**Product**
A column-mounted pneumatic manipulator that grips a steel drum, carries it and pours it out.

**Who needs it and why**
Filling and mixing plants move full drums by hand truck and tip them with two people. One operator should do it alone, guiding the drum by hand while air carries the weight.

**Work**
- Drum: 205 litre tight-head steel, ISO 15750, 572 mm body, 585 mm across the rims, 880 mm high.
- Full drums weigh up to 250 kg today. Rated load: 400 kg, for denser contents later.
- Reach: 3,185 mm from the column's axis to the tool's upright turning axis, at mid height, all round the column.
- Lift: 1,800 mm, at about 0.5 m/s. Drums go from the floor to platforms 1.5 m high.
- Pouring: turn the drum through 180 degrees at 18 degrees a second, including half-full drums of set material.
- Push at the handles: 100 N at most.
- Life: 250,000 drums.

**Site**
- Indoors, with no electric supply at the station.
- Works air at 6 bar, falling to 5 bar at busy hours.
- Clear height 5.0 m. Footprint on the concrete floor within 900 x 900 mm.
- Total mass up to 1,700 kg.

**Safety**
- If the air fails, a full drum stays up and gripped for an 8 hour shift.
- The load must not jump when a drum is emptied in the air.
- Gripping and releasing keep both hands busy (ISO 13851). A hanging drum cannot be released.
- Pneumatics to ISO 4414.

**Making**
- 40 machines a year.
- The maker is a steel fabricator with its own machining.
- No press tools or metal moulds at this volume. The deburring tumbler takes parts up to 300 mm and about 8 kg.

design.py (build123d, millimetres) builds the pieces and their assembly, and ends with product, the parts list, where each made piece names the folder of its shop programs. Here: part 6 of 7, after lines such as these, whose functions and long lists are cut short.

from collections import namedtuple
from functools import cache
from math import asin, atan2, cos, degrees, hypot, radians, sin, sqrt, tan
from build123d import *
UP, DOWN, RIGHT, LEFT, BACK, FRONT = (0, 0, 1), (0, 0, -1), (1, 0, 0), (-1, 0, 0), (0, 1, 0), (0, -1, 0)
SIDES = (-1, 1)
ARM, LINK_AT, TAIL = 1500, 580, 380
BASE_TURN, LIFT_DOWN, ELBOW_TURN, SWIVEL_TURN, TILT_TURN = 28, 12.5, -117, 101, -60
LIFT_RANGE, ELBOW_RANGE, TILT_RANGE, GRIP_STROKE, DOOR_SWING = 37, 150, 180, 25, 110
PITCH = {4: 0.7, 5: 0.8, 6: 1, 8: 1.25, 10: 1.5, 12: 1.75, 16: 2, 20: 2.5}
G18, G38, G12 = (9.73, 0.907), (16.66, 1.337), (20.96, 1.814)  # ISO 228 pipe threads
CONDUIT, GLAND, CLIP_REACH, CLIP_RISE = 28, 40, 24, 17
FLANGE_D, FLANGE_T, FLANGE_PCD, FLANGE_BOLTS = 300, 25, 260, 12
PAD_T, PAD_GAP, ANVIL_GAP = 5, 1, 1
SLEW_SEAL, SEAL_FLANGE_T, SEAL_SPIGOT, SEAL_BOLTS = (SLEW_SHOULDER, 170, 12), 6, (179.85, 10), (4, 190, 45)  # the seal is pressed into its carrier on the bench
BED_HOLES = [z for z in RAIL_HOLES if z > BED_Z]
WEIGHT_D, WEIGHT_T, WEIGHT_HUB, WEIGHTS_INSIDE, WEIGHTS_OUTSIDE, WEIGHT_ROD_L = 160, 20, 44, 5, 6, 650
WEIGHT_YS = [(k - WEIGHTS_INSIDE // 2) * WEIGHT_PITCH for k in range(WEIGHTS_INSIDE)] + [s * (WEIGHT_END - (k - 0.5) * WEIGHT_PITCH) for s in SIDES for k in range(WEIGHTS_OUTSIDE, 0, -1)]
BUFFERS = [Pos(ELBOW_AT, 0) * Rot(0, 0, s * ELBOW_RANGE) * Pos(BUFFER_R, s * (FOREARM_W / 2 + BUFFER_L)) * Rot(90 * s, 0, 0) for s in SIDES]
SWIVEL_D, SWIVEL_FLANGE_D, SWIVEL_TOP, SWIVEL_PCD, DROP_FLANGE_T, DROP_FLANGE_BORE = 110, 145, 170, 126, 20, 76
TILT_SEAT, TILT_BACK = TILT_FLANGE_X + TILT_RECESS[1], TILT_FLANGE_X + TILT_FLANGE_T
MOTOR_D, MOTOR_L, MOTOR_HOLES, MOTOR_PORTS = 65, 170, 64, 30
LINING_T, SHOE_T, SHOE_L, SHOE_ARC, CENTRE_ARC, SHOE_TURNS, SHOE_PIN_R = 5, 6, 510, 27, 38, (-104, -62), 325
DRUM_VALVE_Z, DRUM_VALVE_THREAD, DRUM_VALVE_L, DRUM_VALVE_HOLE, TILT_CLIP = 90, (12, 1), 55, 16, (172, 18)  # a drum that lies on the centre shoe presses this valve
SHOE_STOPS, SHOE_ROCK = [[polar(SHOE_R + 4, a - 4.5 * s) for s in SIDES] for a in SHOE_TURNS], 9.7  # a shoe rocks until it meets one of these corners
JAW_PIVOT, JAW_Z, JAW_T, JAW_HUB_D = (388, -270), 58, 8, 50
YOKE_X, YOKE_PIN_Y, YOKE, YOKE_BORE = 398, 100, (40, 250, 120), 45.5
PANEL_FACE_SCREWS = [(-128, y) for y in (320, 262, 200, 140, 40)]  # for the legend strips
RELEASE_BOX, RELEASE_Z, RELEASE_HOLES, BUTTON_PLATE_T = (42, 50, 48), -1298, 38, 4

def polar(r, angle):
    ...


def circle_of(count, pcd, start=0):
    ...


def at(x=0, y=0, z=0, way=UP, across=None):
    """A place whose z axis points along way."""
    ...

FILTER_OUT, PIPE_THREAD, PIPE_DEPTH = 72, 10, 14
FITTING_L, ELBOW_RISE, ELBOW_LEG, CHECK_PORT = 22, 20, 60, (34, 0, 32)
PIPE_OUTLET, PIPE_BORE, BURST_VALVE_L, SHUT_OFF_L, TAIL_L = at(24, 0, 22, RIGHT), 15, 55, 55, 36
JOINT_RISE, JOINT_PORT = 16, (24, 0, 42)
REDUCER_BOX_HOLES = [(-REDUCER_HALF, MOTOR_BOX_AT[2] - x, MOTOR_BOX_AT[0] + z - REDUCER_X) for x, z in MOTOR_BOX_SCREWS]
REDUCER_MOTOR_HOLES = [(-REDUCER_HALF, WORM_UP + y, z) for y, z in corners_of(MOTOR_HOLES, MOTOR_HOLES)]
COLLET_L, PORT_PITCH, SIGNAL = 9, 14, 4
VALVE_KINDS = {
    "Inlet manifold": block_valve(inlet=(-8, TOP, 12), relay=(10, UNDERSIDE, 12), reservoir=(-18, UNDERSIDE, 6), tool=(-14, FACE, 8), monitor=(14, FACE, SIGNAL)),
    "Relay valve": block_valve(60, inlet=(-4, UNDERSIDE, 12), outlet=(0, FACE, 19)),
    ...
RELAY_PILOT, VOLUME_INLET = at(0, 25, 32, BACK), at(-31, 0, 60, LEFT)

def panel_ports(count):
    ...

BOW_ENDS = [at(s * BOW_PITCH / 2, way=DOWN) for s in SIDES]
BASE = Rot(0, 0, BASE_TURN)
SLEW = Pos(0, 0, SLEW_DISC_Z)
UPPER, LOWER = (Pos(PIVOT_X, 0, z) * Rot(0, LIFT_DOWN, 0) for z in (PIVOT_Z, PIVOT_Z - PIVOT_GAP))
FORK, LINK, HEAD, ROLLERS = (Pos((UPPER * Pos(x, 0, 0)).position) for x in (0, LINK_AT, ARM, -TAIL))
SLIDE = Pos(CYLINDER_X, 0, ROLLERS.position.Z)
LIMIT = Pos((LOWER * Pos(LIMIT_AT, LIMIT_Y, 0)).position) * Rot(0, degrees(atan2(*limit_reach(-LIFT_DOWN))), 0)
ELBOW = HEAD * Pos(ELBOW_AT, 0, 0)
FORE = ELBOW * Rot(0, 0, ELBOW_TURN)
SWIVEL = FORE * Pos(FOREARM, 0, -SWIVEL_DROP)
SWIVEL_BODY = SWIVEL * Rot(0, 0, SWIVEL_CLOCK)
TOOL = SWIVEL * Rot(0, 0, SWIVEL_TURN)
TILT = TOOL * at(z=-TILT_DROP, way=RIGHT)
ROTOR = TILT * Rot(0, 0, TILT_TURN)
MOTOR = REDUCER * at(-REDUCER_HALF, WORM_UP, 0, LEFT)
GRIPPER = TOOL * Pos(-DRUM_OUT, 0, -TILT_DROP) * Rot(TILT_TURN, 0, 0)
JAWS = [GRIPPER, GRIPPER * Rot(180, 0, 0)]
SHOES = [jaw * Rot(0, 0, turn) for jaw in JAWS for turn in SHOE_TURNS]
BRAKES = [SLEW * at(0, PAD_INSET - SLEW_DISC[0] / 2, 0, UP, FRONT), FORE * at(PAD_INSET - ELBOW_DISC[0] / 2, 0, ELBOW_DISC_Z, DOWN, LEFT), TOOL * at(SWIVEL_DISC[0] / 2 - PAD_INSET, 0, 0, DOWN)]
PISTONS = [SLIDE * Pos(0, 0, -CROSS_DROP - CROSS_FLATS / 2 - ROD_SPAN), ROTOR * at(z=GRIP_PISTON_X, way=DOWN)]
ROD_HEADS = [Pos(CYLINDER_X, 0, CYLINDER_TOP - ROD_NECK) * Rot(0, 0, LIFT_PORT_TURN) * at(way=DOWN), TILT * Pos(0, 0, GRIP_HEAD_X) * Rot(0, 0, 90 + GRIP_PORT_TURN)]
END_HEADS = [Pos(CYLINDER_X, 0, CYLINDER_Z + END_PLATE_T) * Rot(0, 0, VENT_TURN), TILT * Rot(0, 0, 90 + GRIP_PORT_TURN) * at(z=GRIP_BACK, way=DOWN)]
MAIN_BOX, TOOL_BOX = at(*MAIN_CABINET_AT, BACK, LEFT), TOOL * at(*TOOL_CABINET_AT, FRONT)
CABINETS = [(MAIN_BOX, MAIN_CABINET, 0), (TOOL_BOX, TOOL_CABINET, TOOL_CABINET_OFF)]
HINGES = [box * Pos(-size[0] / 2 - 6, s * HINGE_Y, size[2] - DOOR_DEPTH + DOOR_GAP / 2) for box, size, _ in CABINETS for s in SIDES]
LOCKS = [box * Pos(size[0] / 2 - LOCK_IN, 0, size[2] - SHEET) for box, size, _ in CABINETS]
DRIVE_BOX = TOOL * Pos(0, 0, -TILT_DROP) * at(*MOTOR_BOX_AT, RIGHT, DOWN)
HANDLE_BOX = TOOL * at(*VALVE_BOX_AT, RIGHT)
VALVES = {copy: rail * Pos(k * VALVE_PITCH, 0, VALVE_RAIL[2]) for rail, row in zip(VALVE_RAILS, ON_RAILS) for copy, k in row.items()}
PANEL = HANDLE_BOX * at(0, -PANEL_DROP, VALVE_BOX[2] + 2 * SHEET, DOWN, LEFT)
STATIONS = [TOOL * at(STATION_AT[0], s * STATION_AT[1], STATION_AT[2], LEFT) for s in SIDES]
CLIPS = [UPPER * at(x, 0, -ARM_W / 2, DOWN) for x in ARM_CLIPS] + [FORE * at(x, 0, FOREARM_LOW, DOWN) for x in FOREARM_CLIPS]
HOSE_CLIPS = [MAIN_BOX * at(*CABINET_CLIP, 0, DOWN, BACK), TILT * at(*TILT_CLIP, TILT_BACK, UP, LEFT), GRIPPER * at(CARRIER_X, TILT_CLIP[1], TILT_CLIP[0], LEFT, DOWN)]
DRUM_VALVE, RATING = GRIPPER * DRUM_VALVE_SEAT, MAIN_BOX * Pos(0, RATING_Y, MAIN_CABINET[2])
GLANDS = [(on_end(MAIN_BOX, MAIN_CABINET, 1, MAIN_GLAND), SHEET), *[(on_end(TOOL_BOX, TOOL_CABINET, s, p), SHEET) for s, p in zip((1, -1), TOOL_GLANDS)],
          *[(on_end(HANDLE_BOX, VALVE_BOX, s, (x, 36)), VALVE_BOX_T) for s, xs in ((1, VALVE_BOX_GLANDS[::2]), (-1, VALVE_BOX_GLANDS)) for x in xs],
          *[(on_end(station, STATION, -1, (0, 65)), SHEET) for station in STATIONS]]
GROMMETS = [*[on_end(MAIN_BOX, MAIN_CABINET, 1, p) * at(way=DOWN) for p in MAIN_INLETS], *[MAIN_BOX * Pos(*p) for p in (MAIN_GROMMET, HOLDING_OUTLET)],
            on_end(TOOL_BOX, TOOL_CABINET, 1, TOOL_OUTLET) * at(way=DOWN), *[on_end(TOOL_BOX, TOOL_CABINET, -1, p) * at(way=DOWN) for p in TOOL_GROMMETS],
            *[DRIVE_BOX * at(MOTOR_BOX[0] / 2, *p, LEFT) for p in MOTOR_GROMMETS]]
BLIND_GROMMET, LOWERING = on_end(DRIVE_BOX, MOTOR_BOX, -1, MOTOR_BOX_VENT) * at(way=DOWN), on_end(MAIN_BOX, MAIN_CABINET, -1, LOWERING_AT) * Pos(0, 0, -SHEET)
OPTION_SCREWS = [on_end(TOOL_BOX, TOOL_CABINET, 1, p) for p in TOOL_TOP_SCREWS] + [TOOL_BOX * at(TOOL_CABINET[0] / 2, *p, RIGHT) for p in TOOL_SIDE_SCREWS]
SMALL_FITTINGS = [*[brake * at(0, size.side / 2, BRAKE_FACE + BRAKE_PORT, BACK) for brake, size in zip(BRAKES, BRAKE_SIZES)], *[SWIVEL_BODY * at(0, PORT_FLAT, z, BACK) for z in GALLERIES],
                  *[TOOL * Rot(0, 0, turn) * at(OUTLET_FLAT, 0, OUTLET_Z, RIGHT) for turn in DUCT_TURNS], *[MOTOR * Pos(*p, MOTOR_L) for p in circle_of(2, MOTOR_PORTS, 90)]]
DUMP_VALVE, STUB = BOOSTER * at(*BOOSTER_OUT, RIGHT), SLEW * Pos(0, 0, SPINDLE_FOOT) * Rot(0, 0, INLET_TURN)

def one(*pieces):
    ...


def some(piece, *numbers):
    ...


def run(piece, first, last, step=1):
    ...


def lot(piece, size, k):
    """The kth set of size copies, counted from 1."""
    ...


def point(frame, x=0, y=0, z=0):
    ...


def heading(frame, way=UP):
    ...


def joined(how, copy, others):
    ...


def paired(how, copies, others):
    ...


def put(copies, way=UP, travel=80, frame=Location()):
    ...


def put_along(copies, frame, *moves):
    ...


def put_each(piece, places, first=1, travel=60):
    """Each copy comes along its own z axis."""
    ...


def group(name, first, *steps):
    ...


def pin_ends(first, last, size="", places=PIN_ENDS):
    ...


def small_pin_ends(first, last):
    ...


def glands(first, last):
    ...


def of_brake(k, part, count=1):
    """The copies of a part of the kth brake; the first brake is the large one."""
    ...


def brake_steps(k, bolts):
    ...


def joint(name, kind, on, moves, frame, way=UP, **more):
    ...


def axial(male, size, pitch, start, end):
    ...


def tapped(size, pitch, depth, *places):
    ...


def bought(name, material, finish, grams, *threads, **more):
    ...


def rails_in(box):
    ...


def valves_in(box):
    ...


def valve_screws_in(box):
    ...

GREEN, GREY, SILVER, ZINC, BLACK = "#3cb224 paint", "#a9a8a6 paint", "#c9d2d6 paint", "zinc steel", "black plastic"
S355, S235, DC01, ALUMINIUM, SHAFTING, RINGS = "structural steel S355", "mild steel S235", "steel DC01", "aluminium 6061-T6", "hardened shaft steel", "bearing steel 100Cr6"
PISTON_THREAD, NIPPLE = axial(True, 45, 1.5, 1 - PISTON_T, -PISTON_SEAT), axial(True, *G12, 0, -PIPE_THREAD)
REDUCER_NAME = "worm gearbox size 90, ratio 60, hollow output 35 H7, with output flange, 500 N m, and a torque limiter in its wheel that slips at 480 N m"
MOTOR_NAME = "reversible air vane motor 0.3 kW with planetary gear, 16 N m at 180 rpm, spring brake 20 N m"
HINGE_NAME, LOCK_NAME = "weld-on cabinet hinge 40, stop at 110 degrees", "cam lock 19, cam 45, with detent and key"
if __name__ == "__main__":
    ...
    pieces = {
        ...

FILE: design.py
        "Holding valve": bought("air-piloted 2/2 blocking valve G1/2, banjo, normally closed both ways, with a 1.5 mm bleed port on its cylinder side", "brass", "nickel", 290, NIPPLE, *tapped(*G12, PIPE_DEPTH, PIPE_OUTLET)),
        "Hose-burst valve": bought("hose-burst valve G1/2 to ISO 4414, shuts at 48 l/s, resets through a bleed", "aluminium", "aluminium", 85, NIPPLE, *tapped(*G12, PIPE_DEPTH, at(z=BURST_VALVE_L))),
        "Supply hose tail": bought("hose fitting G1/2 with ferrule, for 16 x 11 hose", "brass", "brass", 70, NIPPLE),
        "Balance hose tail": bought("hose fitting G1/2 with ferrule, for 19 x 13 hose", "brass", "nickel", 80, NIPPLE),
        "Supply fitting": bought("push-in fitting G3/8, 12 mm tube", "brass", "nickel", 30, axial(True, *G38, 0, -7)),
        "Push-in fitting": bought("push-in air fitting G1/8", "brass", "nickel", 13, axial(True, *G18, 0, -7)),  # for 8 tube; those on signal lines take 4
        "Silencer": bought("sintered exhaust silencer G3/8", "brass", "nickel", 45, axial(True, *G38, 0, -9)),
        "Piloted check valve": bought("piloted check valve G3/8, banjo, with bleed screw", "brass", "nickel", 130, axial(True, *G38, 0, -9)),
        "Rotary joint stem": bought("single-passage rotary air joint M16x1.5 to G3/8", "stainless steel", "stainless steel", 140, axial(True, 16, 1.5, 0, -12)),
        "Rotary joint body": bought("single-passage rotary air joint M16x1.5 to G3/8", "aluminium", "aluminium", 280, *tapped(*G38, 12, at(*JOINT_PORT, RIGHT))),
        "Reducer case": bought(REDUCER_NAME, "aluminium", GREEN, 7500, *tapped(6, 1, 14, *[at(*p, LEFT) for p in REDUCER_MOTOR_HOLES]), *tapped(8, 1.25, 16, *[at(*p, LEFT) for p in REDUCER_BOX_HOLES])),
        "Reducer wheel": bought(REDUCER_NAME, "bronze", "bright steel", 4200),
        "Reducer worm": bought(REDUCER_NAME, "steel", "bright steel", 1300),
        "Air motor": bought(MOTOR_NAME, "steel", "blackened steel", 2100, *tapped(*G18, 9, *[at(*p, MOTOR_L) for p in circle_of(2, MOTOR_PORTS, 90)])),
        "Air motor rotor": bought(MOTOR_NAME, "steel", "bright steel", 350),
        **{kind: bought(name, "zinc", "dark grey paint", grams) for kind, name, grams in (
            ("Precision regulator", "miniature relieving precision air regulator M5, 0.2 to 8 bar", 110),
            ("Pressure regulator", "air regulator G1/4, 0.5 to 10 bar, with gauge port", 350),
            ("Balance dial regulator", "relieving precision air regulator G1/4 with 56 mm dial, two stops, and a twin fitting in its inlet", 600))},

        **{kind: bought(name, "aluminium", "aluminium", grams) for kind, name, grams in (
            ("Inlet manifold", "air manifold G3/8, four outlets, with a check valve fitting in the outlet to the relay", 330),
            ("Reservoir", "air reservoir 0.4 l, 16 bar, with check valve fitting and drain", 700),
            ("Swivel reservoir", "air reservoir 0.1 l, 16 bar, with check valve fitting and drain", 220),
            ("Brake valve", "air-piloted 5/2 valve G1/4, spring return, with a twin fitting in one outlet", 340),
            ("Load sensor", "adjustable pressure threshold valve 3/2, normally open, 2 to 8 bar, set to 4.7", 130),
            ("Pilot monitor", "adjustable pressure threshold valve 3/2, normally closed, set to 3 bar, with a twin fitting in its pilot port", 110),
            ("Start timer", "pneumatic on-delay timer 3/2, set to 15 s, piloted by its inlet, with a twin fitting in its outlet", 120),
            ("Free timer", "pneumatic on-delay timer 3/2, set to 3 s, 4 mm", 120),
            ("Bleed valve", "air-piloted 2/2 poppet valve M5, normally closed, with a twin fitting in its pilot port and one in its inlet", 90),
            ("Shuttle valve", "pneumatic shuttle valve (OR), 4 mm", 45),
            ("Manifold", "air manifold G1/4, five outlets", 280),
            ("Threshold valve", "adjustable pressure threshold valve 3/2, normally closed, 2 to 8 bar", 300),
            ("Grip valve", "air-piloted bistable 5/2 valve G1/4, with a twin fitting in each outlet", 340),
            ("Tilt valve", "air-piloted 5/3 valve G1/4 with flow regulators, centre vented", 340),
            ("Distributor", "push-in air distributor, ten 4 mm ports", 130),
            ("Two-hand control", "pneumatic two-hand control block, ISO 13851 type IIIA, 4 mm", 160),
            ("Release timer", "pneumatic on-delay timer 3/2, 0 to 5 s, with a twin fitting in its pilot port", 130),
            ("Load valve", "air-piloted 3/2 selector valve M5, spring return, with a second pilot that overrides the first", 100),
            ("Lock valve", "air-piloted self-holding 5/2 valve M5, springs back when its inlet is vented, with a shuttle fitting in each pilot and a twin and a triple fitting in its outlets", 160))},
        "Relay valve": bought("piloted relay valve G1/2 with silencer", "aluminium", "aluminium", 700, *tapped(*G18, 10, RELAY_PILOT)),
        "Pilot volume": bought("air volume 0.2 l, 16 bar, with swivel nipple G1/8 and a 0.4 mm nozzle in its inlet", "aluminium", "aluminium", 220, axial(True, *G18, 0, -7)),
        "Drum valve": bought("plunger-operated 3/2 air valve with sprung overtravel, neck M12x1, normally closed, switches at 2 of its 20 mm stroke", "brass", "nickel", 90, axial(True, *DRUM_VALVE_THREAD, 12, -SHOE_T - 1)),
        "Drum valve nut": bought("thin hex lock nut M12x1", "steel", ZINC, 8, axial(False, *DRUM_VALVE_THREAD, 0, 6)),
        "Lowering valve": bought("22 mm push button on two normally closed air valves, 3/2 and 2/2", "PA6", BLACK, 90, axial(True, 22, 1, 0, 13)),
        "Button valve": bought("22 mm push button on a 3/2 air valve", "PA6", BLACK, 70, axial(True, 22, 1, 0, 13)),
        "Lever valve": bought("22 mm spring-centred lever on a 5/3 air valve", "PA6", BLACK, 110, axial(True, 22, 1, 0, 13)),
        "Selector valve": bought("22 mm lever with two detents on a 3/2 air valve", "PA6", BLACK, 90, axial(True, 22, 1, 0, 13)),
        "Bezel nut": bought("bezel ring nut M22x1", "brass", "chrome", 15, axial(False, 22, 1, 0, 10)),
        "Release button": bought("boxed push-button air valve 3/2", "aluminium", GREEN, 220, *tapped(5, 0.8, 10, *[at(*p, 0, DOWN) for p in circle_of(2, RELEASE_HOLES)])),
        "Bow handle": bought("bow handle 10, centres 88, 60 high, tapped M5", "steel", "chrome", 110, *tapped(5, PITCH[5], 12, *BOW_ENDS)),
        "Hinge frame leaf": bought(HINGE_NAME, S235, "black paint", 45),
        "Hinge door leaf": bought(HINGE_NAME, S235, "black paint", 22),
        "Lock body": bought(LOCK_NAME, "zinc", "chrome", 50, axial(True, 19, 1, 0, 9)),
        "Lock cam": bought(LOCK_NAME, "steel", "chrome", 55),
        "Lock ring nut": bought("round panel nut M19x1", "brass", "chrome", 12, axial(False, 19, 1, 0, 6)),
        "Conduit gland": bought("conduit gland M40x1.5 for 28 mm conduit", "PA6", BLACK, 40, axial(True, GLAND, 1.5, 0, -12)),
        "Gland nut": bought("hex lock nut M40x1.5", "PA6", BLACK, 8, axial(False, GLAND, 1.5, 0, 6)),
        "Grommet": bought("rubber grommet 26 x 16", "rubber", "black rubber", 4),
        "Balance grommet": bought("rubber grommet 35 x 25", "rubber", "black rubber", 6),
        "Blind grommet": bought("rubber blanking grommet 26", "rubber", "black rubber", 5),
        "Conduit clip": bought("rubber-lined conduit clip 28 mm, M6", "steel", "black paint", 18),
        "Hose clip": bought("rubber-lined hose clip 8 mm, M6", "steel", "black paint", 6),
        "Tube plug": bought("ribbed tube plug 28", "LDPE", "#3cb224 plastic", 4),
        "Drum": bought("205 litre tight-head steel drum, empty", "steel", "#dd4a68 paint", 18000, prop=True),
    }

    def welded_to_cabinet(k, name):
        return [*one(f"{name} cabinet top", f"{name} cabinet floor"), f"Lock keeper-{k}", *rails_in(name), *lot("Hinge frame leaf", 2, k), *lot("Cabinet stiffener", 2, k)]

    def cabinet_copies(k, name):
        return [f"{name} cabinet shell-1", *welded_to_cabinet(k, name), *lot("Cabinet screw", 4, k), *valves_in(name), *valve_screws_in(name)]

    def brake_copies(k):
        return [*of_brake(k, "plate"), f"Brake caliper-{k}", *of_brake(k, "cylinder"), of_brake(k, "lining", 2)[1], f"Push-in fitting-{k}", *of_brake(k, "cylinder screw", 4), *lot("Caliper screw", 2, k),
                *lot("Brake cushion", 2, k), *lot("Brake shim", 4, k)]

    def ends(first, last, size=""):
        return run(f"End washer{size}", first, last) + run(f"End bolt{size}", first, last)

    PISTON_RINGS, BUSHED_HEADS = ("Piston hub O-ring", "Piston seal", "Piston guide ring"), one("Rod head", "Grip head")
    BRAKED, DOORS = ("slew", "elbow", "swivel"), ("Main", "Tool")
    # The balance cylinder can rock on its pin, each disc brake floats by 1, the lift brake's rod floats at its foot, and the levelling bars and the tool's trim
    # are set with screws: all these count as part of the link that carries them
    bodies = {
        "column": one("Base plate"),
        "fork": [*one("Slew housing", "Slew seal", "Seal carrier", "Rotary joint body", "Fork foot", "Fork base", "Fork back", "Lift brake shelf", "Limit gusset", "Slew cover", "Guide rail", "Cylinder foot plate",
                      "Cylinder eye", "Cylinder pin", "Blind head", "Rod head", "Rod seal", "Rod bush", "Silencer", "Lift barrel", "Cylinder top plate", "Rod wiper", "Holding valve", "Hose-burst valve",
                      "Balance hose tail", "Balance grommet", "Conduit gland", "Gland nut", "Pilot volume", "Lowering valve", "Hose clip", "Clip nut"),
                 *[c for piece in ("Slew bearing outer ring", "Rotary joint screw", "Cylinder lug", "Eye shim", "Foot rib", "Fork upright", "Cabinet bracket", "Limit cheek", "Levelling bar", "Fork pin",
                                   "Slew brake screw", "Lift brake", "Limit pivot screw", "Pivot lock plate", "Lock plate bolt", "Upright bolt") for c in run(piece, 1, 2)],
                 *[c for piece in ("Seal carrier bolt", "Cover screw", "Levelling block", "Levelling screw", "Levelling nut", "Lift tie rod", "Thrust washer", "Grommet") for c in run(piece, 1, 4)],
                 *run("Levelling block bolt", 1, 8), *run("Rail screw", 1, len(BED_HOLES)), *run("Lift tie nut", 1, 8), *run("Lift brake screw", 1, 8), *some("Head O-ring", 1, 3),
                 "Supply fitting-2", "Bezel nut-11", "Clip screw-5", *ends(1, 4), *ends(15, 16), *brake_copies(1), *cabinet_copies(1, "Main")],
        "slide": [*one("Piston", *PISTON_RINGS, "Rod locknut", "Lift rod", "Cross spindle locknut", "Cross spindle", "Slide plate", "Far slide plate", "Slide bridge", "Lift brake rod", "Rod foot washer", "Rod foot screw"),
                  *run("Wear strip", 1, 4), *run("Strip screw", 1, 8), *run("Slide bolt", 1, 5), *run("Guide carriage", 1, 2), *run("Carriage screw", 1, 8), *ends(1, 2, " small")],
        "upper arm": [*one("Upper arm", "Arm sleeve", "Roller axle", "Roller spacer", "Clamp saddle", "Clamp bar"), *run("Arm boss", 1, 4), *run("Needle bearing", 1, 6), *run("Thrust washer", 13, 14), *ends(13, 14),
                      *[c for piece in ("Arm cap", "Tail plate", "Track roller inner ring", "Counterweight arm", "Tail shim", "Tail bolt", "Clamp lug", "Clamp bolt", "Clamp nut", "Conduit clip", "Clip screw") for c in run(piece, 1, 2)],
                      *run("Counterweight disc", 1, 4 * len(WEIGHT_YS)), *run("Counterweight rod", 1, 4), *run("Counterweight nut", 1, 8)],
        "lower arm": [*one("Lower arm", "Limit boss", "Limit pad", "Rod end ball", "Rod end bolt"), *run("Arm boss", 5, 6), *run("Arm sleeve", 2, 3), *run("Arm cap", 3, 4), *run("Needle bearing", 7, 12)],
        "arm links": [*run("Arm link", 1, 2), *run("Arm pin", 1, 2), *run("Thrust washer", 5, 8), *ends(5, 8)],
        **{f"roller {k}": some("Track roller outer ring", k) for k in (1, 2)},
        "limit rod": [*one("Rod end", "Limit rod"), *run("Limit nut", 1, 6)],
        "limit block": ["Limit block-1"],
        "head": [*one("Elbow housing", "Elbow cover", "Elbow disc", "Elbow seal", "Elbow stop", "Stop bolt", "Stop nut", "Buffer plate"), *run("Arm pin", 3, 4), *run("Thrust washer", 9, 12), *ends(9, 12),
                 *[c for piece in ("Head cheek", "Head plate", "Head web", "Elbow buffer", "Elbow bearing outer ring") for c in run(piece, 1, 2)], *run("Cover screw", 5, 7), *run("Disc screw", 1, 6)],
        "forearm": [*one("Elbow spindle", "Elbow locknut", "Forearm", "Forearm nose", "Nose cap", "Nose gusset", "Drop tube", "Drop flange", "Elbow brake bracket", "Swivel housing", "Swivel cover", "Swivel disc"),
                    *run("Elbow bearing inner ring", 1, 2), *run("Swivel bearing outer ring", 1, 2), *run("Brake screw", 1, 2), *run("Swivel flange screw", 1, 6), *run("Disc screw", 7, 12),
                    *run("Swivel cover screw", 1, 4), *run("Conduit clip", 3, 4), *run("Clip screw", 3, 4), *run("Push-in fitting", 4, 7), *brake_copies(2)],
        "tool": [*one("Swivel spindle", "Swivel locknut", "Tool post", "Swivel brake bracket", "Trim lever", "Trim pin", "Tilt flange", "Tilt bearing outer ring", "Grip barrel", "Grip end plate", "Shaft head",
                      "Shaft seal", "Port plug", "Piloted check valve", "Reducer case", "Air motor", "Motor box shell", "Motor box end", "Motor box foot", "Motor box lid", "Blind grommet",
                      "Splice packer", "Outrigger plate", "Valve box shell", "Valve box top", "Valve box floor", "Control panel", "Bow handle"),
                 *[c for piece in ("Swivel bearing inner ring", "Crank plate", "Crank web", "Trim block", "Trim screw", "Trim nut", "Cabinet spacer", "Inner outrigger", "Outer outrigger", "Splice plate",
                                   "Handle rail", "Handle loop", "Side grip", "Station bar", "Station shell", "Station top", "Station floor", "Station lid", "Release button", "Button plate",
                                   "Post nut", "Post screw", "Bow handle screw", "Tilt stop", "Tilt stop bolt", "Lever valve", "Selector valve") for c in run(piece, 1, 2)],
                 *[c for piece in ("Duct plug", "Reducer bolt", "Motor screw", "Splice bolt", "Splice nut", "Grip plate", "Tube plug", "Release button screw", "Panel nut") for c in run(piece, 1, 4)],
                 *run("Tool cabinet screw", 1, len(OPTION_SCREWS)), "Grip head-1", "Rod seal-2", "Rod bush-2", "Hose elbow-1", *some("Head O-ring", 2, 4), *run("Swivel O-ring", 1, 5), *run("Brake screw", 3, 4),
                 *run("Push-in fitting", 8, 13), *run("Tilt bearing screw", 1, 12), *run("Grip tie rod", 1, 8), *run("Grip tie nut", 1, 8), *run("Cabinet screw", 9, 14),
                 *run("Tilt flange bolt", 1, 3), *run("Legend screw", 1, len(PANEL_FACE_SCREWS)), "Hose clip-2", "Clip screw-6",
                 *run("Conduit gland", 2, len(GLANDS)), *run("Gland nut", 2, len(GLANDS)), *run("Grommet", 5, len(GROMMETS)), *run("Lid screw", 1, 12), *run("Panel screw", 1, 4), *run("Handle bolt", 1, 6), *run("Handle nut", 1, 6),
                 *rails_in("Handle"), *valves_in("Handle"), *valve_screws_in("Handle"), *run("Button valve", 1, 6), *run("Bezel nut", 1, 10), *ends(3, 4, " small"), *brake_copies(3), *cabinet_copies(2, "Tool")],
        "motor rotor": one("Air motor rotor", "Reducer worm"),
        "carrier": [*one("Carrier flange", "Tilt lug", "Bearing spacer", "Tilt bearing inner ring", "Drive bar", "Centre shoe", "Centre lining", "Tilt shaft", "Shaft key", "Shaft circlip", "Reducer wheel", "Drum"),
                    *one("Drum valve", "Drum valve nut"), "Hose clip-3", "Clip screw-7",
                    *run("Carrier plate", 1, 2), *run("Carrier bolt", 1, 4), *run("Carrier back", 1, 2), *run("Jaw pin", 1, 2), *run("Tilt bearing screw", 13, 24), *ends(5, 8, " small"), *ends(21, 21, " small")],
        "yoke": [*one("Grip rod", "Shaft O-ring", "Yoke"), "Piston-2", *[f"{ring}-2" for ring in PISTON_RINGS], *run("Rod locknut", 2, 3), *run("Link pin", 3, 4), *run("Link spacer", 1, 4), *ends(17, 20, " small")],
        **{f"jaw {k}": [f"Jaw back-{k}", f"Jaw hub-{k}", f"Shoe pin-{k}", f"Link pin-{k}", *lot("Jaw plate", 2, k), *lot("Jaw bush", 2, k),
                        *ends(7 + 2 * k, 8 + 2 * k, " small"), *ends(11 + 2 * k, 12 + 2 * k, " small")] for k in (1, 2)},
        **{f"grip link {k}": some("Grip link", k) for k in range(1, 5)},
        **{f"shoe {k}": [f"Jaw shoe-{k}", f"Jaw lining-{k}", *lot("Shoe lug", 2, k), *lot("Shoe catch", 2, k)] for k in range(1, 5)},
        **{f"{axis} pad": [*of_brake(k, "rod"), *of_brake(k, "plunger"), of_brake(k, "lining", 2)[0]] for k, axis in enumerate(BRAKED, 1)},
        "main door": [*one("Main cabinet door", "Lock body", "Lock ring nut", "Rating plate"), *run("Hinge door leaf", 1, 2), *run("Rating plate screw", 1, 4)],
        "tool door": ["Tool cabinet door-1", "Lock body-2", "Lock ring nut-2", *run("Hinge door leaf", 3, 4), *run("Panel gauge", 1, 2), *run("Gauge dial", 1, 2), *run("Gauge screw", 1, 4)],
        "main cam": ["Lock cam-1"],
        "tool cam": ["Lock cam-2"],
    }

    # Frames are MAG welded with fillets; sheet boxes and handles are TIG welded.
    joins = [
        *joined("weld", "Lower column-1", [*one("Base plate", "Column flange"), *run("Gusset", 1, 4)]), *joined("weld", "Base plate-1", run("Gusset", 1, 4)),
        *joined("weld", "Upper column-1", [*run("Column flange", 2, 3), "Booster shelf-1"]), ["Slew neck-1", "Mounting flange-1", "weld"],
        ["Slew spindle-1", "Slew neck-1", "press"],  # shrunk in
        *joined("weld", "Slew housing-1", [*one("Fork foot", "Fork base", "Fork back"), *run("Cylinder lug", 1, 2), *run("Foot rib", 1, 2), *run("Cabinet bracket", 1, 2)]),
        *joined("weld", "Fork foot-1", run("Cylinder lug", 1, 2) + run("Foot rib", 1, 2)), *joined("weld", "Fork base-1", ["Fork back-1", *run("Fork upright", 1, 2), *run("Limit cheek", 1, 2)]),
        *joined("weld", "Fork back-1", run("Fork upright", 1, 2)), *joined("weld", "Lift brake shelf-1", ["Fork back-1", "Fork upright-2"]), ["Cylinder eye-1", "Cylinder foot plate-1", "weld"],
        *joined("weld", "Upper arm-1", [*run("Arm boss", 3, 4), "Arm sleeve-1", *run("Arm cap", 1, 2), *run("Tail plate", 1, 2)]), *paired("weld", run("Arm boss", 1, 2), run("Tail plate", 1, 2)),
        *joined("weld", "Lower arm-1", [*run("Arm boss", 5, 6), *run("Arm sleeve", 2, 3), *run("Arm cap", 3, 4), *one("Limit boss", "Limit pad")]), ["Limit pad-1", "Limit boss-1", "weld"],
        *joined("weld", "Limit gusset-1", one("Fork base", "Fork upright")), *paired("weld", run("Clamp lug", 1, 2), run("Counterweight arm", 1, 2)),
        *joined("weld", "Clamp saddle-1", run("Counterweight arm", 1, 2)),
        *[j for plate in run("Head plate", 1, 2) for j in joined("weld", plate, ["Elbow housing-1", *run("Head cheek", 1, 2), *run("Head web", 1, 2)])],
        *[j for web in [*run("Head web", 1, 2), "Buffer plate-1"] for j in joined("weld", web, run("Head cheek", 1, 2))],
        *joined("weld", "Elbow spindle-1", one("Forearm", "Elbow brake bracket")), *joined("weld", "Forearm nose-1", one("Forearm", "Nose cap", "Drop tube")),
        *joined("weld", "Nose gusset-1", one("Forearm", "Drop tube")),
        ["Drop tube-1", "Drop flange-1", "weld"], *joined("weld", "Tool post-1", one("Swivel spindle", "Trim lever")), ["Swivel brake bracket-1", "Swivel spindle-1", "weld"],
        *[j for plate in run("Crank plate", 1, 2) for j in joined("weld", plate, ["Tilt flange-1", *run("Crank web", 1, 2), *run("Trim block", 1, 2)])],
        *joined("weld", "Crank plate-1", run("Cabinet spacer", 1, 2)), *joined("weld", "Crank plate-2", run("Inner outrigger", 1, 2)), *joined("weld", "Outrigger plate-1", run("Outer outrigger", 1, 2)),
        *[j for plate in run("Carrier plate", 1, 2) for j in joined("weld", plate, [*one("Carrier flange", "Drive bar"), *run("Carrier back", 1, 2)])], ["Centre shoe-1", "Drive bar-1", "weld"],
        ["Tilt lug-1", "Carrier flange-1", "weld"],
        *[j for k in (1, 2) for part in ("Jaw back", "Jaw hub") for j in joined("weld", f"{part}-{k}", lot("Jaw plate", 2, k))],
        *[j for k in range(1, 5) for j in joined("weld", f"Jaw shoe-{k}", lot("Shoe lug", 2, k) + lot("Shoe catch", 2, k))],
        *[j for k, name in enumerate(DOORS, 1) for j in (*joined("weld", f"{name} cabinet shell-1", welded_to_cabinet(k, name)), *joined("weld", f"{name} cabinet door-1", lot("Hinge door leaf", 2, k)))],
        *joined("weld", "Motor box shell-1", one("Motor box end", "Motor box foot")), *joined("weld", "Valve box shell-1", [*one("Valve box top", "Valve box floor"), *rails_in("Handle"), *run("Panel nut", 1, 4)]),
        ["Handle loop-1", "Handle loop-2", "weld"],
        *[j for k in (1, 2) for j in (*joined("weld", f"Handle rail-{k}", run("Handle loop", 1, 2) + lot("Grip plate", 2, k)), *joined("weld", f"Side grip-{k}", lot("Grip plate", 2, k)),
                                      *joined("weld", f"Station bar-{k}", lot("Grip plate", 2, k)), *joined("weld", "Handle loop-2", lot("Grip plate", 2, k)), [f"Button plate-{k}", f"Side grip-{k}", "weld"],
                                      *joined("weld", f"Station shell-{k}", [f"Station bar-{k}", f"Station top-{k}", f"Station floor-{k}"]))],
        # Each upper cone is a push fit, held against its locknut by the preload
        *[j for axis in ("Slew", "Elbow", "Swivel") for j in (*joined("press", f"{axis} spindle-1", run(f"{axis} bearing inner ring", 1, 2)),
                                                              *joined("press", f"{axis} housing-1", run(f"{axis} bearing outer ring", 1, 2)))],
        ["Slew seal-1", "Seal carrier-1", "press"], ["Elbow seal-1", "Elbow housing-1", "press"], ["Rod wiper-1", "Cylinder top plate-1", "press"],
        *paired("press", some("Needle bearing", 1, 2, 3, 4, 9, 10), run("Arm boss", 1, 6)), *paired("press", some("Needle bearing", 5, 6, 7, 8, 11, 12), some("Arm sleeve", 1, 1, 2, 2, 3, 3)),
        *paired("press", run("Rod bush", 1, 2), BUSHED_HEADS),
        *paired("press", run("Jaw bush", 1, 4), some("Jaw hub", 1, 1, 2, 2)), *paired("press", run("Anchor cap", 1, 4), run("Anchor stud", 1, 4)),
        *paired("press", run("Tube plug", 1, 4), some("Side grip", 1, 2, 1, 2)), *joined("press", "Yoke-1", run("Link pin", 3, 4)),
        *joined("press", "Swivel spindle-1", run("Duct plug", 1, 4)),  # each is expanded in its duct by a ball
        *[j for k in (1, 2) for pin in ("Shoe pin", "Link pin") for j in joined("press", f"{pin}-{k}", lot("Jaw plate", 2, k))],
        *joined("glue", "Slew spindle-1", one("Spindle plug", "Feed stub")),
        *[j for k in (1, 2, 3) for j in paired("glue", of_brake(k, "lining", 2), [*of_brake(k, "plunger"), f"Brake caliper-{k}"])],
        *paired("glue", [*run("Jaw lining", 1, 4), "Centre lining-1"], [*run("Jaw shoe", 1, 4), "Centre shoe-1"]),
        *paired("press", run("Gauge dial", 1, 2), run("Panel gauge", 1, 2)),
        ["Drum-1", "Centre lining-1", "rests"],  # the jaws hold it by friction, with about 5 kN each
    ]

    LIFT = [LIFT_DOWN - LIFT_RANGE, LIFT_DOWN + LIFT_RANGE]
    STROKE = [round(TAIL * (sin(radians(LIFT_DOWN)) + s * sin(radians(LIFT_RANGE))), 2) for s in SIDES]
    BEND, TIP = [-ELBOW_RANGE - ELBOW_TURN, ELBOW_RANGE - ELBOW_TURN], [-TILT_RANGE - TILT_TURN, -TILT_TURN]
    joints = [
        joint("slew", "hinge", "column", "fork", SLEW),
        joint("lift", "hinge", "fork", "upper arm", UPPER, FRONT, range=LIFT, holds_by="load"),  # the balance cylinder carries it through the slide
        joint("lower pivot", "hinge", "fork", "lower arm", LOWER, FRONT),
        joint("head pivot", "hinge", "upper arm", "head", HEAD, FRONT),
        joint("link pivot", "hinge", "upper arm", "arm links", LINK, FRONT),
        joint("balance stroke", "slide", "fork", "slide", SLIDE, DOWN, range=STROKE),
        *[joint(f"roller {k}", "hinge", "upper arm", f"roller {k}", ROLLERS, FRONT) for k in (1, 2)],
        joint("limit eye", "hinge", "lower arm", "limit rod", LIMIT, FRONT),
        joint("limit travel", "slide", "limit rod", "limit block", LIMIT),
        joint("elbow", "hinge", "head", "forearm", ELBOW, range=BEND),
        joint("swivel", "hinge", "forearm", "tool", SWIVEL),
        joint("tilt", "hinge", "tool", "carrier", TILT * Pos(0, 0, TILT_SEAT), range=TIP),
        joint("tilt motor", "hinge", "tool", "motor rotor", MOTOR),
        joint("grip", "slide", "carrier", "yoke", PISTONS[1], range=[0, GRIP_STROKE]),
        *[joint(f"jaw {k}", "hinge", "carrier", f"jaw {k}", jaw * Pos(*JAW_PIVOT)) for k, jaw in enumerate(JAWS, 1)],
        *[joint(f"grip link {k + 1}", "hinge", "yoke", f"grip link {k + 1}", JAWS[k // 2] * Pos(YOKE_X, -YOKE_PIN_Y)) for k in range(4)],
        *[joint(f"shoe {k + 1}", "hinge", f"jaw {k // 2 + 1}", f"shoe {k + 1}", shoe * Pos(SHOE_PIN_R, 0), range=[-SHOE_ROCK, SHOE_ROCK], after={"grip": GRIP_STROKE}, holds_by="load") for k, shoe in enumerate(SHOES)],
        *[joint(f"{axis} brake", "slide", on, f"{axis} pad", brake, DOWN, range=[0, PAD_GAP]) for axis, on, brake in zip(BRAKED, ("fork", "forearm", "tool"), BRAKES)],
        *[joint(f"{name} door", "hinge", on, f"{name} door", hinge, FRONT, range=[0, DOOR_SWING], after={f"{name} lock": 90}) for name, on, hinge in zip(("main", "tool"), ("fork", "tool"), HINGES[::2])],
        *[joint(f"{name} lock", "hinge", f"{name} door", f"{name} cam", LOCKS[k - 1], holds_by=[f"Lock body-{k}", f"Lock cam-{k}"]) for k, name in enumerate(("main", "tool"), 1)],
    ]

    def cabinet_steps(k, name, first_grommet, last_grommet):
        box = CABINETS[k - 1][0]
        return [group(f"{name} cabinet", f"{name} cabinet shell-1", put(rails_in(name) + lot("Cabinet stiffener", 2, k), UP, 250, box), put(f"{name} cabinet top-1", BACK, 50, box), put(f"{name} cabinet floor-1", FRONT, 50, box),
                      put(f"Lock keeper-{k}", UP, 50, box)),
                put(f"@{name} cabinet", UP, 300, box), put(lot("Cabinet screw", 4, k), UP, 250, box), *glands(k, 2 * k - 1),
                *put_each("Grommet", GROMMETS[first_grommet - 1:last_grommet], first_grommet, 15), put(valves_in(name), UP, 250, box), put(valve_screws_in(name), UP, 250, box)]

    def door_steps(k, name, *more):
        box = CABINETS[k - 1][0]
        return [group(f"{name} door", f"{name} cabinet door-1", put(lot("Hinge door leaf", 2, k) + lot("Hinge frame leaf", 2, k), LEFT, 50, box),
                      put([f"Lock body-{k}", f"Lock cam-{k}"], DOWN, 80, box), put(f"Lock ring nut-{k}", UP, 60, box), *more),
                put_along([f"@{name} door"], box, (-18, 0, 0), (0, 0, 200))]

    def lid_steps(box, cover, screws):
        return [put(cover, UP, 100, box), put(screws[:2], LEFT, 20, box), put(screws[2:], RIGHT, 20, box)]

    def from_both_sides(piece, first, last, travel=80, frame=Location()):
        return [put(run(piece, first, last, 2), FRONT, travel, frame), put(run(piece, first + 1, last, 2), BACK, travel, frame)]

    def flange_steps(name):
        return [put(lot(f"{name} {piece}", FLANGE_BOLTS // 2, k), way) for piece, way in (("bolt", UP), ("nut", DOWN)) for k in (1, 2)]

    def rod_head_group(k):
        head = ROD_HEADS[k - 1]
        return group(f"rod head {k}", BUSHED_HEADS[k - 1], put([f"Rod bush-{k}", f"Head O-ring-{k}"], UP, 60, head), put(f"Rod seal-{k}", DOWN, 40, head))

    def piston_groups(k, rod, *more):
        frame = PISTONS[k - 1]
        return [group(f"ringed piston {k}", f"Piston-{k}", *[put(f"{ring}-{k}", way, 40, frame) for ring, way in zip(PISTON_RINGS, (UP, UP, DOWN))]),
                group(f"piston {k}", rod, put(f"@ringed piston {k}", DOWN, 80, frame), put(f"Rod locknut-{k}", DOWN, 60, frame), *more)]

    def jaw_steps(k):
        jaw, shoes = JAWS[k - 1], (2 * k - 1, 2 * k)
        return [*[group(f"shoe {n}", f"Jaw shoe-{n}", put(lot("Shoe lug", 2, n) + lot("Shoe catch", 2, n), RIGHT, 80, SHOES[n - 1]), put(f"Jaw lining-{n}", LEFT, 50, SHOES[n - 1])) for n in shoes],
                group(f"jaw {k}", f"Jaw back-{k}", put(f"Jaw plate-{2 * k - 1}", DOWN, 50, jaw), put(f"Jaw plate-{2 * k}", UP, 50, jaw), put(f"Jaw hub-{k}", UP, 160, jaw),
                      put(f"Jaw bush-{2 * k - 1}", DOWN, 50, jaw), put(f"Jaw bush-{2 * k}", UP, 50, jaw), *[put(f"@shoe {n}", LEFT, 100, SHOES[n - 1]) for n in shoes],
                      put([f"Shoe pin-{k}", f"Link pin-{k}"], DOWN, 400, jaw), *small_pin_ends(7 + 2 * k, 8 + 2 * k)),
                put(f"@jaw {k}", (-1, -3, 0), 300, jaw), put(f"Jaw pin-{k}", DOWN, 200, jaw), *small_pin_ends(3 + 2 * k, 4 + 2 * k),
                put(f"Link spacer-{2 * k - 1}", DOWN, 60, jaw), put(f"Link spacer-{2 * k}", UP, 60, jaw), put(lot("Carrier bolt", 2, k), UP, 20, jaw),
                put(f"Grip link-{2 * k - 1}", DOWN, 200, jaw), put(f"Grip link-{2 * k}", UP, 200, jaw), *small_pin_ends(11 + 2 * k, 12 + 2 * k), *small_pin_ends(15 + 2 * k, 16 + 2 * k)]

    order = [
        # Column
        {"put": run("Anchor stud", 1, 4)}, put(run("Anchor nut", 1, 4), UP, 150), put(run("Anchor washer", 1, 4), UP, 150),
        group("lower column", "Base plate-1", put("Lower column-1"), *[put(f"Gusset-{k + 1}", (*polar(1, 45 + 90 * k), 1), 400, BASE) for k in range(4)], put("Column flange-1")),
        put("@lower column", UP, 150), put(run("Anchor washer", 5, 8), UP, 100), put(run("Anchor nut", 5, 8), UP, 100), put([*run("Anchor cap", 1, 4), "Spirit level-1"]), put(run("Level screw", 1, 3)),
        group("upper column", "Upper column-1", put("Column flange-2", DOWN), put("Column flange-3"), put("Booster shelf-1", FRONT)),
        put("@upper column"), *flange_steps("Flange"),
        group("pedestal", "Slew neck-1", put("Mounting flange-1", DOWN), put("Slew spindle-1", UP, 200), put("Feed stub-1", DOWN), put("Spindle plug-1")),
        put("@pedestal", UP, 200), *flange_steps("Mounting"), put("Feed nipple-1", RIGHT, 120, STUB), put("Supply fitting-3", RIGHT, 40, STUB),
        group("seal carrier", "Seal carrier-1", put("Slew seal-1", UP, 30)),
        put("Slew disc-1", UP, 700), put(run("Slew disc screw", 1, 6), UP, 40), put("@seal carrier", UP, 700), put("Slew bearing inner ring-1", UP, 700),
        # Fork
        group("fork", "Slew housing-1", put("Fork foot-1", DOWN), put("Fork base-1"), put(run("Cylinder lug", 1, 2), (-1, 0, 1), 300), put(run("Foot rib", 1, 2), (-1, 0, 1), 300),
              put("Fork back-1", LEFT, 100), put(run("Cabinet bracket", 1, 2), BACK, 100), *from_both_sides("Fork upright", 1, 2), put(run("Limit cheek", 1, 2), RIGHT), put("Limit gusset-1", FRONT),
              put("Lift brake shelf-1", LEFT, 100), put("Slew bearing outer ring-1", DOWN, 100), put("Slew bearing outer ring-2", UP, 850)),
        put("@fork", UP, 700), put("Slew bearing inner ring-2", UP, 850), put("Slew locknut-1", UP, 850),
        *[put_along([f"Seal carrier bolt-{k}"], SLEW, (0, 0, -17), (1.5 * x, 1.5 * y, 0)) for k, (x, y) in enumerate(circle_of(*SEAL_BOLTS), 1)], put("Slew cover-1", UP, 750), put(run("Cover screw", 1, 4), UP, 750),
        put(one("Rotary joint stem", "Rotary joint body"), UP, 800), put(run("Rotary joint screw", 1, 2), UP, 750), put("Supply fitting-2", RIGHT, 150),
        *brake_steps(1, run("Slew brake screw", 1, 2)),
        put("Guide rail-1", LEFT, 100), put(run("Rail screw", 1, len(BED_HOLES)), LEFT), put(run("Guide carriage", 1, 2), UP, 480),
        # Balance cylinder and slide
        rod_head_group(1), *piston_groups(1, "Lift rod-1"),
        group("balance cylinder", "Cylinder foot plate-1", put("Cylinder eye-1", DOWN), put("Blind head-1"), put("Head O-ring-3"), put("Lift barrel-1"), put("@piston 1", UP, 300), put("@rod head 1", UP, 600),
              put("Cylinder top plate-1", UP, 550), put("Rod wiper-1", UP, 550), put(run("Lift tie rod", 1, 4), UP, 700), put(run("Lift tie nut", 1, 4), DOWN), put(run("Lift tie nut", 5, 8)),
              put("Silencer-1", RIGHT, 60, END_HEADS[0]), put("Holding valve-1", RIGHT, 60, ROD_HEADS[0]), put("Hose-burst valve-1", DOWN, 30), put("Balance hose tail-1", DOWN, 30),
              put("Cross spindle-1", UP, 120), put("Cross spindle locknut-1"), *from_both_sides("Eye shim", 1, 2, 30)),
        put("@balance cylinder", LEFT, 300), put("Cylinder pin-1", FRONT, 150), *pin_ends(15, 16),
        put("Slide bridge-1", BACK, 250), put(run("Carriage screw", 1, 8), LEFT, 40),
        put("Slide plate-1", FRONT, 200), put_along(["Far slide plate-1"], SLIDE, (0, 18, 0), (0, 0, 750)), put(run("Slide bolt", 1, 2), FRONT), put(run("Slide bolt", 3, 5), BACK), *small_pin_ends(1, 2),
        put(run("Wear strip", 1, 2), FRONT), put(run("Wear strip", 3, 4), BACK), put(run("Strip screw", 1, 4), FRONT), put(run("Strip screw", 5, 8), BACK),
        # Parallelogram. Here, as in fork and head, bearings are pressed in only after the weldment is painted.
        group("upper arm", "Upper arm-1", put("Arm sleeve-1", FRONT, 200), put("Arm cap-1", LEFT, 40, UPPER), put("Arm cap-2", RIGHT, 40, UPPER),
              *from_both_sides("Tail plate", 1, 2), *from_both_sides("Arm boss", 1, 4), *from_both_sides("Needle bearing", 1, 6)),
        group("lower arm", "Lower arm-1", put(run("Arm sleeve", 2, 3), FRONT, 200), put("Arm cap-3", LEFT, 40, LOWER), put("Arm cap-4", RIGHT, 40, LOWER),
              *from_both_sides("Arm boss", 5, 6), put("Limit boss-1", FRONT), put("Limit pad-1", FRONT), *from_both_sides("Needle bearing", 7, 12)),
        put("Roller spacer-1", UP, 200), put(one("Track roller inner ring", "Track roller outer ring"), FRONT), put(["Track roller inner ring-2", "Track roller outer ring-2"], BACK),
        put("@lower arm", RIGHT, 300), put("@upper arm", UP, 400), put(run("Thrust washer", 1, 4), (1, 0, 1), 300), put(run("Thrust washer", 13, 14), UP, 200), *from_both_sides("Levelling bar", 1, 2),
        put([*run("Fork pin", 1, 2), "Roller axle-1"], FRONT, 350), *pin_ends(1, 4), *pin_ends(13, 14),
        *from_both_sides("Levelling block", 1, 4), put(some("Levelling block bolt", 1, 2, 5, 6), FRONT), put(some("Levelling block bolt", 3, 4, 7, 8), BACK),
        *from_both_sides("Levelling nut", 1, 4), put(run("Levelling screw", 1, 2), LEFT), put(run("Levelling screw", 3, 4), RIGHT),
        put(run("Lift brake", 1, 2), BACK, 120), put(run("Lift brake screw", 1, 4), DOWN, 170), put(run("Lift brake screw", 5, 8), UP, 170),
        *from_both_sides("Thrust washer", 5, 8), *from_both_sides("Arm link", 1, 2), put(run("Arm pin", 1, 2), FRONT, 280), *pin_ends(5, 8),
        group("head", "Elbow housing-1", put("Head plate-1", DOWN, 100), put("Head plate-2"), put("Head web-1", LEFT), put("Head web-2", RIGHT), *from_both_sides("Head cheek", 1, 2),
              put("Buffer plate-1", DOWN, 100), *put_each("Elbow buffer", BUFFERS, travel=40),
              put("Elbow bearing outer ring-1", DOWN), put("Elbow bearing outer ring-2"), put("Elbow bearing inner ring-1", DOWN), put("Elbow seal-1", DOWN), put("Elbow disc-1", DOWN),
              put(run("Disc screw", 1, 6), DOWN), put("Stop bolt-1", DOWN), put("Elbow stop-1"), put("Stop nut-1")),
        put("@head", RIGHT, 200), put(run("Thrust washer", 9, 12), LEFT, 120), put(run("Arm pin", 3, 4), FRONT, 280), *pin_ends(9, 12),
        group("limit rod", "Limit rod-1", *[put(f"Limit nut-{k}", UP, 200, LIMIT) for k in (3, 2, 1)], put(one("Rod end", "Rod end ball"), UP, 60, LIMIT),
              put("Limit block-1", DOWN, 450, LIMIT), *[put(f"Limit nut-{k}", DOWN, 200, LIMIT) for k in (4, 5, 6)]),
        put("@limit rod", RIGHT, 150), put("Rod end bolt-1", FRONT), *[step for piece in ("Limit pivot screw", "Pivot lock plate", "Lock plate bolt", "Upright bolt") for step in from_both_sides(piece, 1, 2, 40)],
        # Forearm and swivel
        group("forearm", "Forearm-1", put("Elbow spindle-1", LEFT, 80, FORE), put("Elbow brake bracket-1", LEFT, 80, FORE), put("Forearm nose-1", RIGHT, 80, FORE), put("Nose cap-1"),
              put("Drop tube-1", DOWN), put("Nose gusset-1", (-1, 0, -1), 60, FORE), put("Drop flange-1", DOWN)),
        put("@forearm", DOWN, 500), put("Elbow bearing inner ring-2"), put("Elbow locknut-1"), put("Elbow cover-1"), put(run("Cover screw", 5, 7)), *brake_steps(2, run("Brake screw", 1, 2)),
        group("swivel housing", "Swivel housing-1", put("Swivel bearing outer ring-1", DOWN), put("Swivel bearing outer ring-2"),
              put("Swivel disc-1", DOWN), put(run("Disc screw", 7, 12), DOWN), put(run("Push-in fitting", 4, 7), BACK, 60, SWIVEL_BODY)),
        group("swivel", "Swivel spindle-1", put(run("Duct plug", 1, 4), DOWN, 40), put("Tool post-1", DOWN), put("Trim lever-1", DOWN, 130), put("Swivel brake bracket-1", RIGHT, 80, TOOL),
              put("Swivel bearing inner ring-1", UP, 200), put(run("Swivel O-ring", 1, 5), UP, 200), *put_each("Push-in fitting", SMALL_FITTINGS[7:11], 8),
              put("@swivel housing", UP, 220), put("Swivel bearing inner ring-2"), put("Swivel locknut-1")),
        put("@swivel", DOWN), *[put_along([f"Swivel flange screw-{k}"], SWIVEL, (0, 0, -62), (*p, 0)) for k, p in enumerate(circle_of(6, SWIVEL_PCD), 1)],
        put("Swivel cover-1", RIGHT, 30, SWIVEL_BODY), put(run("Swivel cover screw", 1, 4), RIGHT, 30, SWIVEL_BODY),
        put(run("Post nut", 1, 2), LEFT, 30, TOOL), put(run("Post screw", 1, 2), LEFT, 30, TOOL), *brake_steps(3, run("Brake screw", 3, 4)),
        # Tool frame, tilt axis and grip cylinder
        *[group(f"trim screw {k}", f"Trim screw-{k}", put(f"Trim nut-{k}", (0, 0, s))) for k, s in enumerate(SIDES, 1)],
        group("tool frame", "Crank plate-1", put(run("Crank web", 1, 2) + run("Trim block", 1, 2), BACK, 80, TOOL), put("Crank plate-2", BACK, 80, TOOL), put("Tilt flange-1", LEFT, 100, TOOL),
              put(run("Cabinet spacer", 1, 2), FRONT, 80, TOOL), put(run("Inner outrigger", 1, 2), BACK, 80, TOOL),
              *[put_along([f"@trim screw {k}"], TOOL, (0, 0, -26 * s), (80, 0, 0)) for k, s in enumerate(SIDES, 1)],
              put(one("Tilt bearing outer ring", "Tilt bearing inner ring"), DOWN, 80, TILT), put(run("Tilt bearing screw", 1, 12), DOWN, 60, TILT),
              put(run("Tilt stop", 1, 2), DOWN, 40, TILT), put(run("Tilt stop bolt", 1, 2) + run("Tilt flange bolt", 1, 3), UP, 60, TILT)),
        put("@tool frame", RIGHT, 350, TOOL), put("Trim pin-1", FRONT, 150, TOOL), *small_pin_ends(3, 4),
        group("drum valve", "Drum valve-1", put("Drum valve nut-1", DOWN, 30, DRUM_VALVE)),

        group("carrier", "Drive bar-1", put("Centre shoe-1", LEFT, 80, GRIPPER), put("Carrier plate-1", RIGHT, 200, GRIPPER), put("Carrier plate-2", RIGHT, 200, GRIPPER),
              put(run("Carrier back", 1, 2), RIGHT, 100, GRIPPER), put("Carrier flange-1", RIGHT, 80, GRIPPER), put("Tilt lug-1", RIGHT, 40, GRIPPER), put("Centre lining-1", LEFT, 80, GRIPPER),
              put("@drum valve", RIGHT, 30, GRIPPER), put_along(["Yoke-1"], GRIPPER, (-10, 0, 0), (0, -500, 0)), put(run("Link pin", 3, 4), DOWN, 250, GRIPPER), put("Bearing spacer-1", RIGHT, 50, GRIPPER)),
        put("@carrier", DOWN, 200, TILT), put(run("Tilt bearing screw", 13, 24), UP, 80, TILT),
        rod_head_group(2), *piston_groups(2, "Grip rod-1", put("Shaft O-ring-1", UP, 100, PISTONS[1])),
        put("@rod head 2", UP, 250, TILT), put_along(["Rod locknut-3"], GRIPPER, (0, -400, 0)), put("@piston 2", UP, 450, TILT), put("Grip barrel-1", UP, 300, TILT), put("Tilt shaft-1", UP, 550, TILT),
        group("shaft head", "Shaft head-1", put("Head O-ring-4", DOWN, 60, TILT), put("Shaft seal-1", UP, 40, TILT), put("Port plug-1", FRONT, 30, END_HEADS[1])),
        put("@shaft head", UP, 320, TILT), put("Grip end plate-1", UP, 300, TILT), put(run("Grip tie rod", 1, 8), UP, 350, TILT), put(run("Grip tie nut", 1, 8), UP, 50, TILT),
        put("Piloted check valve-1", RIGHT, 15, ROD_HEADS[1]), put("Hose elbow-1", RIGHT, 40, END_HEADS[1]),
        put("Shaft circlip-1", UP, 180, TILT), put("Shaft key-1", BACK, 50, ROTOR), put(one("Reducer case", "Reducer wheel", "Reducer worm"), UP, 280, TILT), *[put(bolt, UP, 30, TILT) for bolt in run("Reducer bolt", 1, 4)],
        put("End washer small-21", UP, 40, TILT), put("End bolt small-21", UP, 40, TILT),
        put(one("Air motor", "Air motor rotor"), UP, 80, MOTOR), put(run("Motor screw", 1, 4), UP, 200, MOTOR), put(run("Push-in fitting", 12, 13), UP, 40, MOTOR),
        group("motor box", "Motor box shell-1", put("Motor box end-1", FRONT, 50, DRIVE_BOX), put("Motor box foot-1", BACK, 50, DRIVE_BOX)),
        put("@motor box", FRONT, 300, TOOL), put(run("Cabinet screw", 9, 10), FRONT, 30, TOOL), *put_each("Grommet", GROMMETS[10:], 11, 15), put("Blind grommet-1", DOWN, 15, BLIND_GROMMET),
        put("Drum-1", LEFT, 200, GRIPPER), *jaw_steps(1), *jaw_steps(2),  # the drum is the work: in use the open jaws take it from the side
        # Handles
        group("outrigger", "Outrigger plate-1", put(run("Outer outrigger", 1, 2), LEFT, 80, TOOL)),
        put("Splice packer-1", RIGHT, 200, TOOL), put("@outrigger", RIGHT, 200, TOOL), put(run("Splice plate", 1, 2), FRONT, 200, TOOL), put(run("Splice bolt", 1, 4), UP, 160), put(run("Splice nut", 1, 4), DOWN, 40),
        group("valve box", "Valve box shell-1", put(rails_in("Handle") + run("Panel nut", 1, 4), UP, 150, HANDLE_BOX), put("Valve box top-1"), put("Valve box floor-1", DOWN)),
        put("@valve box", RIGHT, 80, TOOL), put(run("Cabinet screw", 11, 14), RIGHT, 150, TOOL), *glands(4, 8),
        put(valves_in("Handle"), UP, 150, HANDLE_BOX), put(valve_screws_in("Handle"), UP, 150, HANDLE_BOX),
        *[group(f"station {k}", f"Station shell-{k}", put(f"Station top-{k}"), put(f"Station floor-{k}", DOWN), put(f"Station bar-{k}", (0, 3 - 2 * k, 0), 50, TOOL)) for k in (1, 2)],
        group("handle frame", "Handle loop-1", put("Handle loop-2", DOWN), put(run("Handle rail", 1, 2), LEFT, 100, TOOL), put(run("Grip plate", 1, 4), LEFT, 200, TOOL),
              put(run("Side grip", 1, 2), UP, 500), put(run("Button plate", 1, 2), LEFT, 30, TOOL), put("@station 1", LEFT, 200, TOOL), put("@station 2", LEFT, 200, TOOL)),
        put("@handle frame", RIGHT, 200, TOOL), *from_both_sides("Handle bolt", 1, 6, 40, TOOL), put(run("Handle nut", 1, 5, 2), BACK, 30, TOOL), put(run("Handle nut", 2, 6, 2), FRONT, 30, TOOL),
        *glands(9, 10), put(run("Button valve", 1, 6) + run("Lever valve", 1, 2), LEFT, 180, TOOL), put(run("Bezel nut", 1, 8), RIGHT, 100, TOOL),
        put(run("Release button", 1, 2), LEFT, 30, TOOL), put(run("Release button screw", 1, 4), RIGHT, 60, TOOL), put(run("Tube plug", 1, 2), DOWN), put(run("Tube plug", 3, 4)),
        # Counterweights
        group("counterweight frame", "Clamp saddle-1", *from_both_sides("Counterweight arm", 1, 2), *from_both_sides("Clamp lug", 1, 2)),
        put("@counterweight frame", UP, 400, UPPER), put(run("Tail shim", 1, 2), UP, 120, UPPER), *from_both_sides("Tail bolt", 1, 2), put("Clamp bar-1", FRONT, 350),
        put(run("Clamp bolt", 1, 2), UP, 220, UPPER), put(run("Clamp nut", 1, 2), DOWN, 40, UPPER), put("Lift brake rod-1", UP, 900), put("Rod foot washer-1", DOWN, 30), put("Rod foot screw-1", DOWN, 90),
        *[put(f"Counterweight disc-{4 * k + n}", way, 500, UPPER) for k in range(WEIGHTS_INSIDE) for n, way in ((1, LEFT), (2, UP), (4, LEFT), (3, LEFT))],
        put(run("Counterweight rod", 1, 4), FRONT, 700),
        *[put(lot("Counterweight disc", 4, k), (0, y, 0), 280) for k, y in enumerate(WEIGHT_YS, 1) if k > WEIGHTS_INSIDE], *from_both_sides("Counterweight nut", 1, 8),
        # Air
        put("Pressure booster-1", FRONT, 200), put(run("Booster screw", 1, 4), DOWN, 40), put(["Air filter-1", *run("Booster gauge", 1, 2)], FRONT), put("Dump valve-1", RIGHT), put("Supply fitting-1", RIGHT),
        put("Pipe elbow-1", LEFT), put("Shut-off valve-1", DOWN, 30), put("Supply hose tail-1", DOWN, 30),
        *cabinet_steps(1, "Main", 1, 4), put("Balance grommet-1", UP, 15, MAIN_BOX), put_along(["Pilot volume-1"], MAIN_BOX, (0, 10, 0), (0, 0, 250)),
        put_along(["Lowering valve-1"], MAIN_BOX, (0, 25, 0), (0, 0, 200)), put("Bezel nut-11", DOWN, 40),
        *cabinet_steps(2, "Tool", 5, 10), *put_each("Tool cabinet screw", OPTION_SCREWS, travel=20),
        *put_each("Conduit clip", CLIPS), *put_each("Hose clip", HOSE_CLIPS), *put_each("Clip screw", CLIPS + HOSE_CLIPS), put("Clip nut-1", UP, 250, MAIN_BOX),
        *door_steps(1, "Main", put("Rating plate-1", UP, 30, RATING), put(run("Rating plate screw", 1, 4), UP, 30, RATING)),
        *door_steps(2, "Tool", put(run("Panel gauge", 1, 2) + run("Gauge dial", 1, 2), UP, 60, TOOL_BOX), put(run("Gauge screw", 1, 4), UP, 40, TOOL_BOX)),
        group("control panel", "Control panel-1", put(run("Selector valve", 1, 2), UP, 100, PANEL), put(run("Bezel nut", 9, 10), DOWN, 100, PANEL),
              put("Bow handle-1", DOWN, 30, PANEL), put(run("Bow handle screw", 1, 2), UP, 30, PANEL), put(run("Legend screw", 1, len(PANEL_FACE_SCREWS)), DOWN, 30, PANEL)),
        *lid_steps(DRIVE_BOX, "Motor box lid-1", lot("Lid screw", 4, 1)), *lid_steps(HANDLE_BOX, "@control panel", run("Panel screw", 1, 4)),
        *[step for k, station in enumerate(STATIONS, 1) for step in lid_steps(station, f"Station lid-{k}", lot("Lid screw", 4, k + 1))],
    ]

    # Air; nothing is electric. The works' main gives 6 bar through the shut-off valve and the filter, and the booster raises it to 9. It goes through the dump valve and up the
    # slew spindle to the inlet manifold. The swivel's four passages carry the supply and three signals: balance and free from the handles, unloaded to them.
    # Balance: the relay copies the balance signal into the cylinder. That signal always comes from a relieving regulator, which makes up for leaks and heat: the empty setting (4.4 bar),
    #   or the dial, set to the drum's weight. The load valve passes the dial's only while a drum presses the drum valve and the jaws are under pressure, and springs back otherwise.
    #   The pilot volume stores no setting: its nozzle slows each change to 0.9 bar/s.
    # Holding: the holding valve in the cylinder's port is shut both ways unless the pilot monitor finds a balance signal of 3 bar. If that signal or the supply is lost, the valve
    #   shuts and the free timer puts the brakes on, both at once. The hose-burst valve shuts the cylinder in if its own hose breaks.
    # Brakes: the lower two buttons of either station throw the lock valve. Whenever the free signal is lost, by them, by the parking selector or with the supply, the brake valve
    #   springs back: the reservoir applies the slew and elbow brakes, and springs apply the two lift brakes. The other selector brakes the swivel, from a reservoir of its own.
    # Pouring: the tilt levers have air only while the brakes are on. A whole drum's unbalance puts 9.7 kN on a lift brake, which holds 20. A loaded lift brake stays wedged
    #   when it is freed, so the arm moves only once the dial is back at the drum's weight.
    # Grip: the top buttons of both stations, 724 apart, close the jaws. The release boxes have air only while the brakes are off. Held together, they call the empty setting, and then
    #   open the jaws through the timer. This has air only once both lift brakes have let go and the load sensor finds the cylinder at the empty setting: once something else carries the drum.
    #   The sensor reads the cylinder itself, through the holding valve's bleed port, so it still finds the load when the hose-burst valve has shut.
    # Stop and start: without the main, the dump valve vents all but the two cylinders and the reservoirs; the load valve falls back to empty and the lock valve to locked. When the air
    #   returns, the holding valve opens only after 15 s, with the relay settled and the brakes on; they come off 3 s later at the soonest, and only by the free button.
    #   Without supply, the button under the main cabinet frees the lift brakes from the reservoir and bleeds the cylinder, so the arm sinks slowly while it is held.
    #   The bleed valve opens that line only while the brake against falling has let go: a brake that has taken load stays wedged, and the cylinder keeps its air.
    #   The reservoirs' drains and the check valve's bleed screw release what air is left.
    def port(copy, place):
        return {"on": copy, "by": "fitting", "at": point(place), "out": heading(place)}

    def collet(copy, place):
        return port(copy, place * Pos(0, 0, COLLET_L))

    def valve(kind, name, k=1):
        return collet(f"{kind}-{k}", VALVES[f"{kind}-{k}"] * VALVE_KINDS[kind].ports[name][0])

    def operator(kind, k, places, count=2):
        """The inlet of a panel valve, and then its outlets."""
        return [collet(f"{kind} valve-{k}", places[k - 1] * place) for place in panel_ports(count)]

    def fitting(k):
        return port(f"Push-in fitting-{k}", SMALL_FITTINGS[k - 1] * Pos(0, 0, FITTING_L))
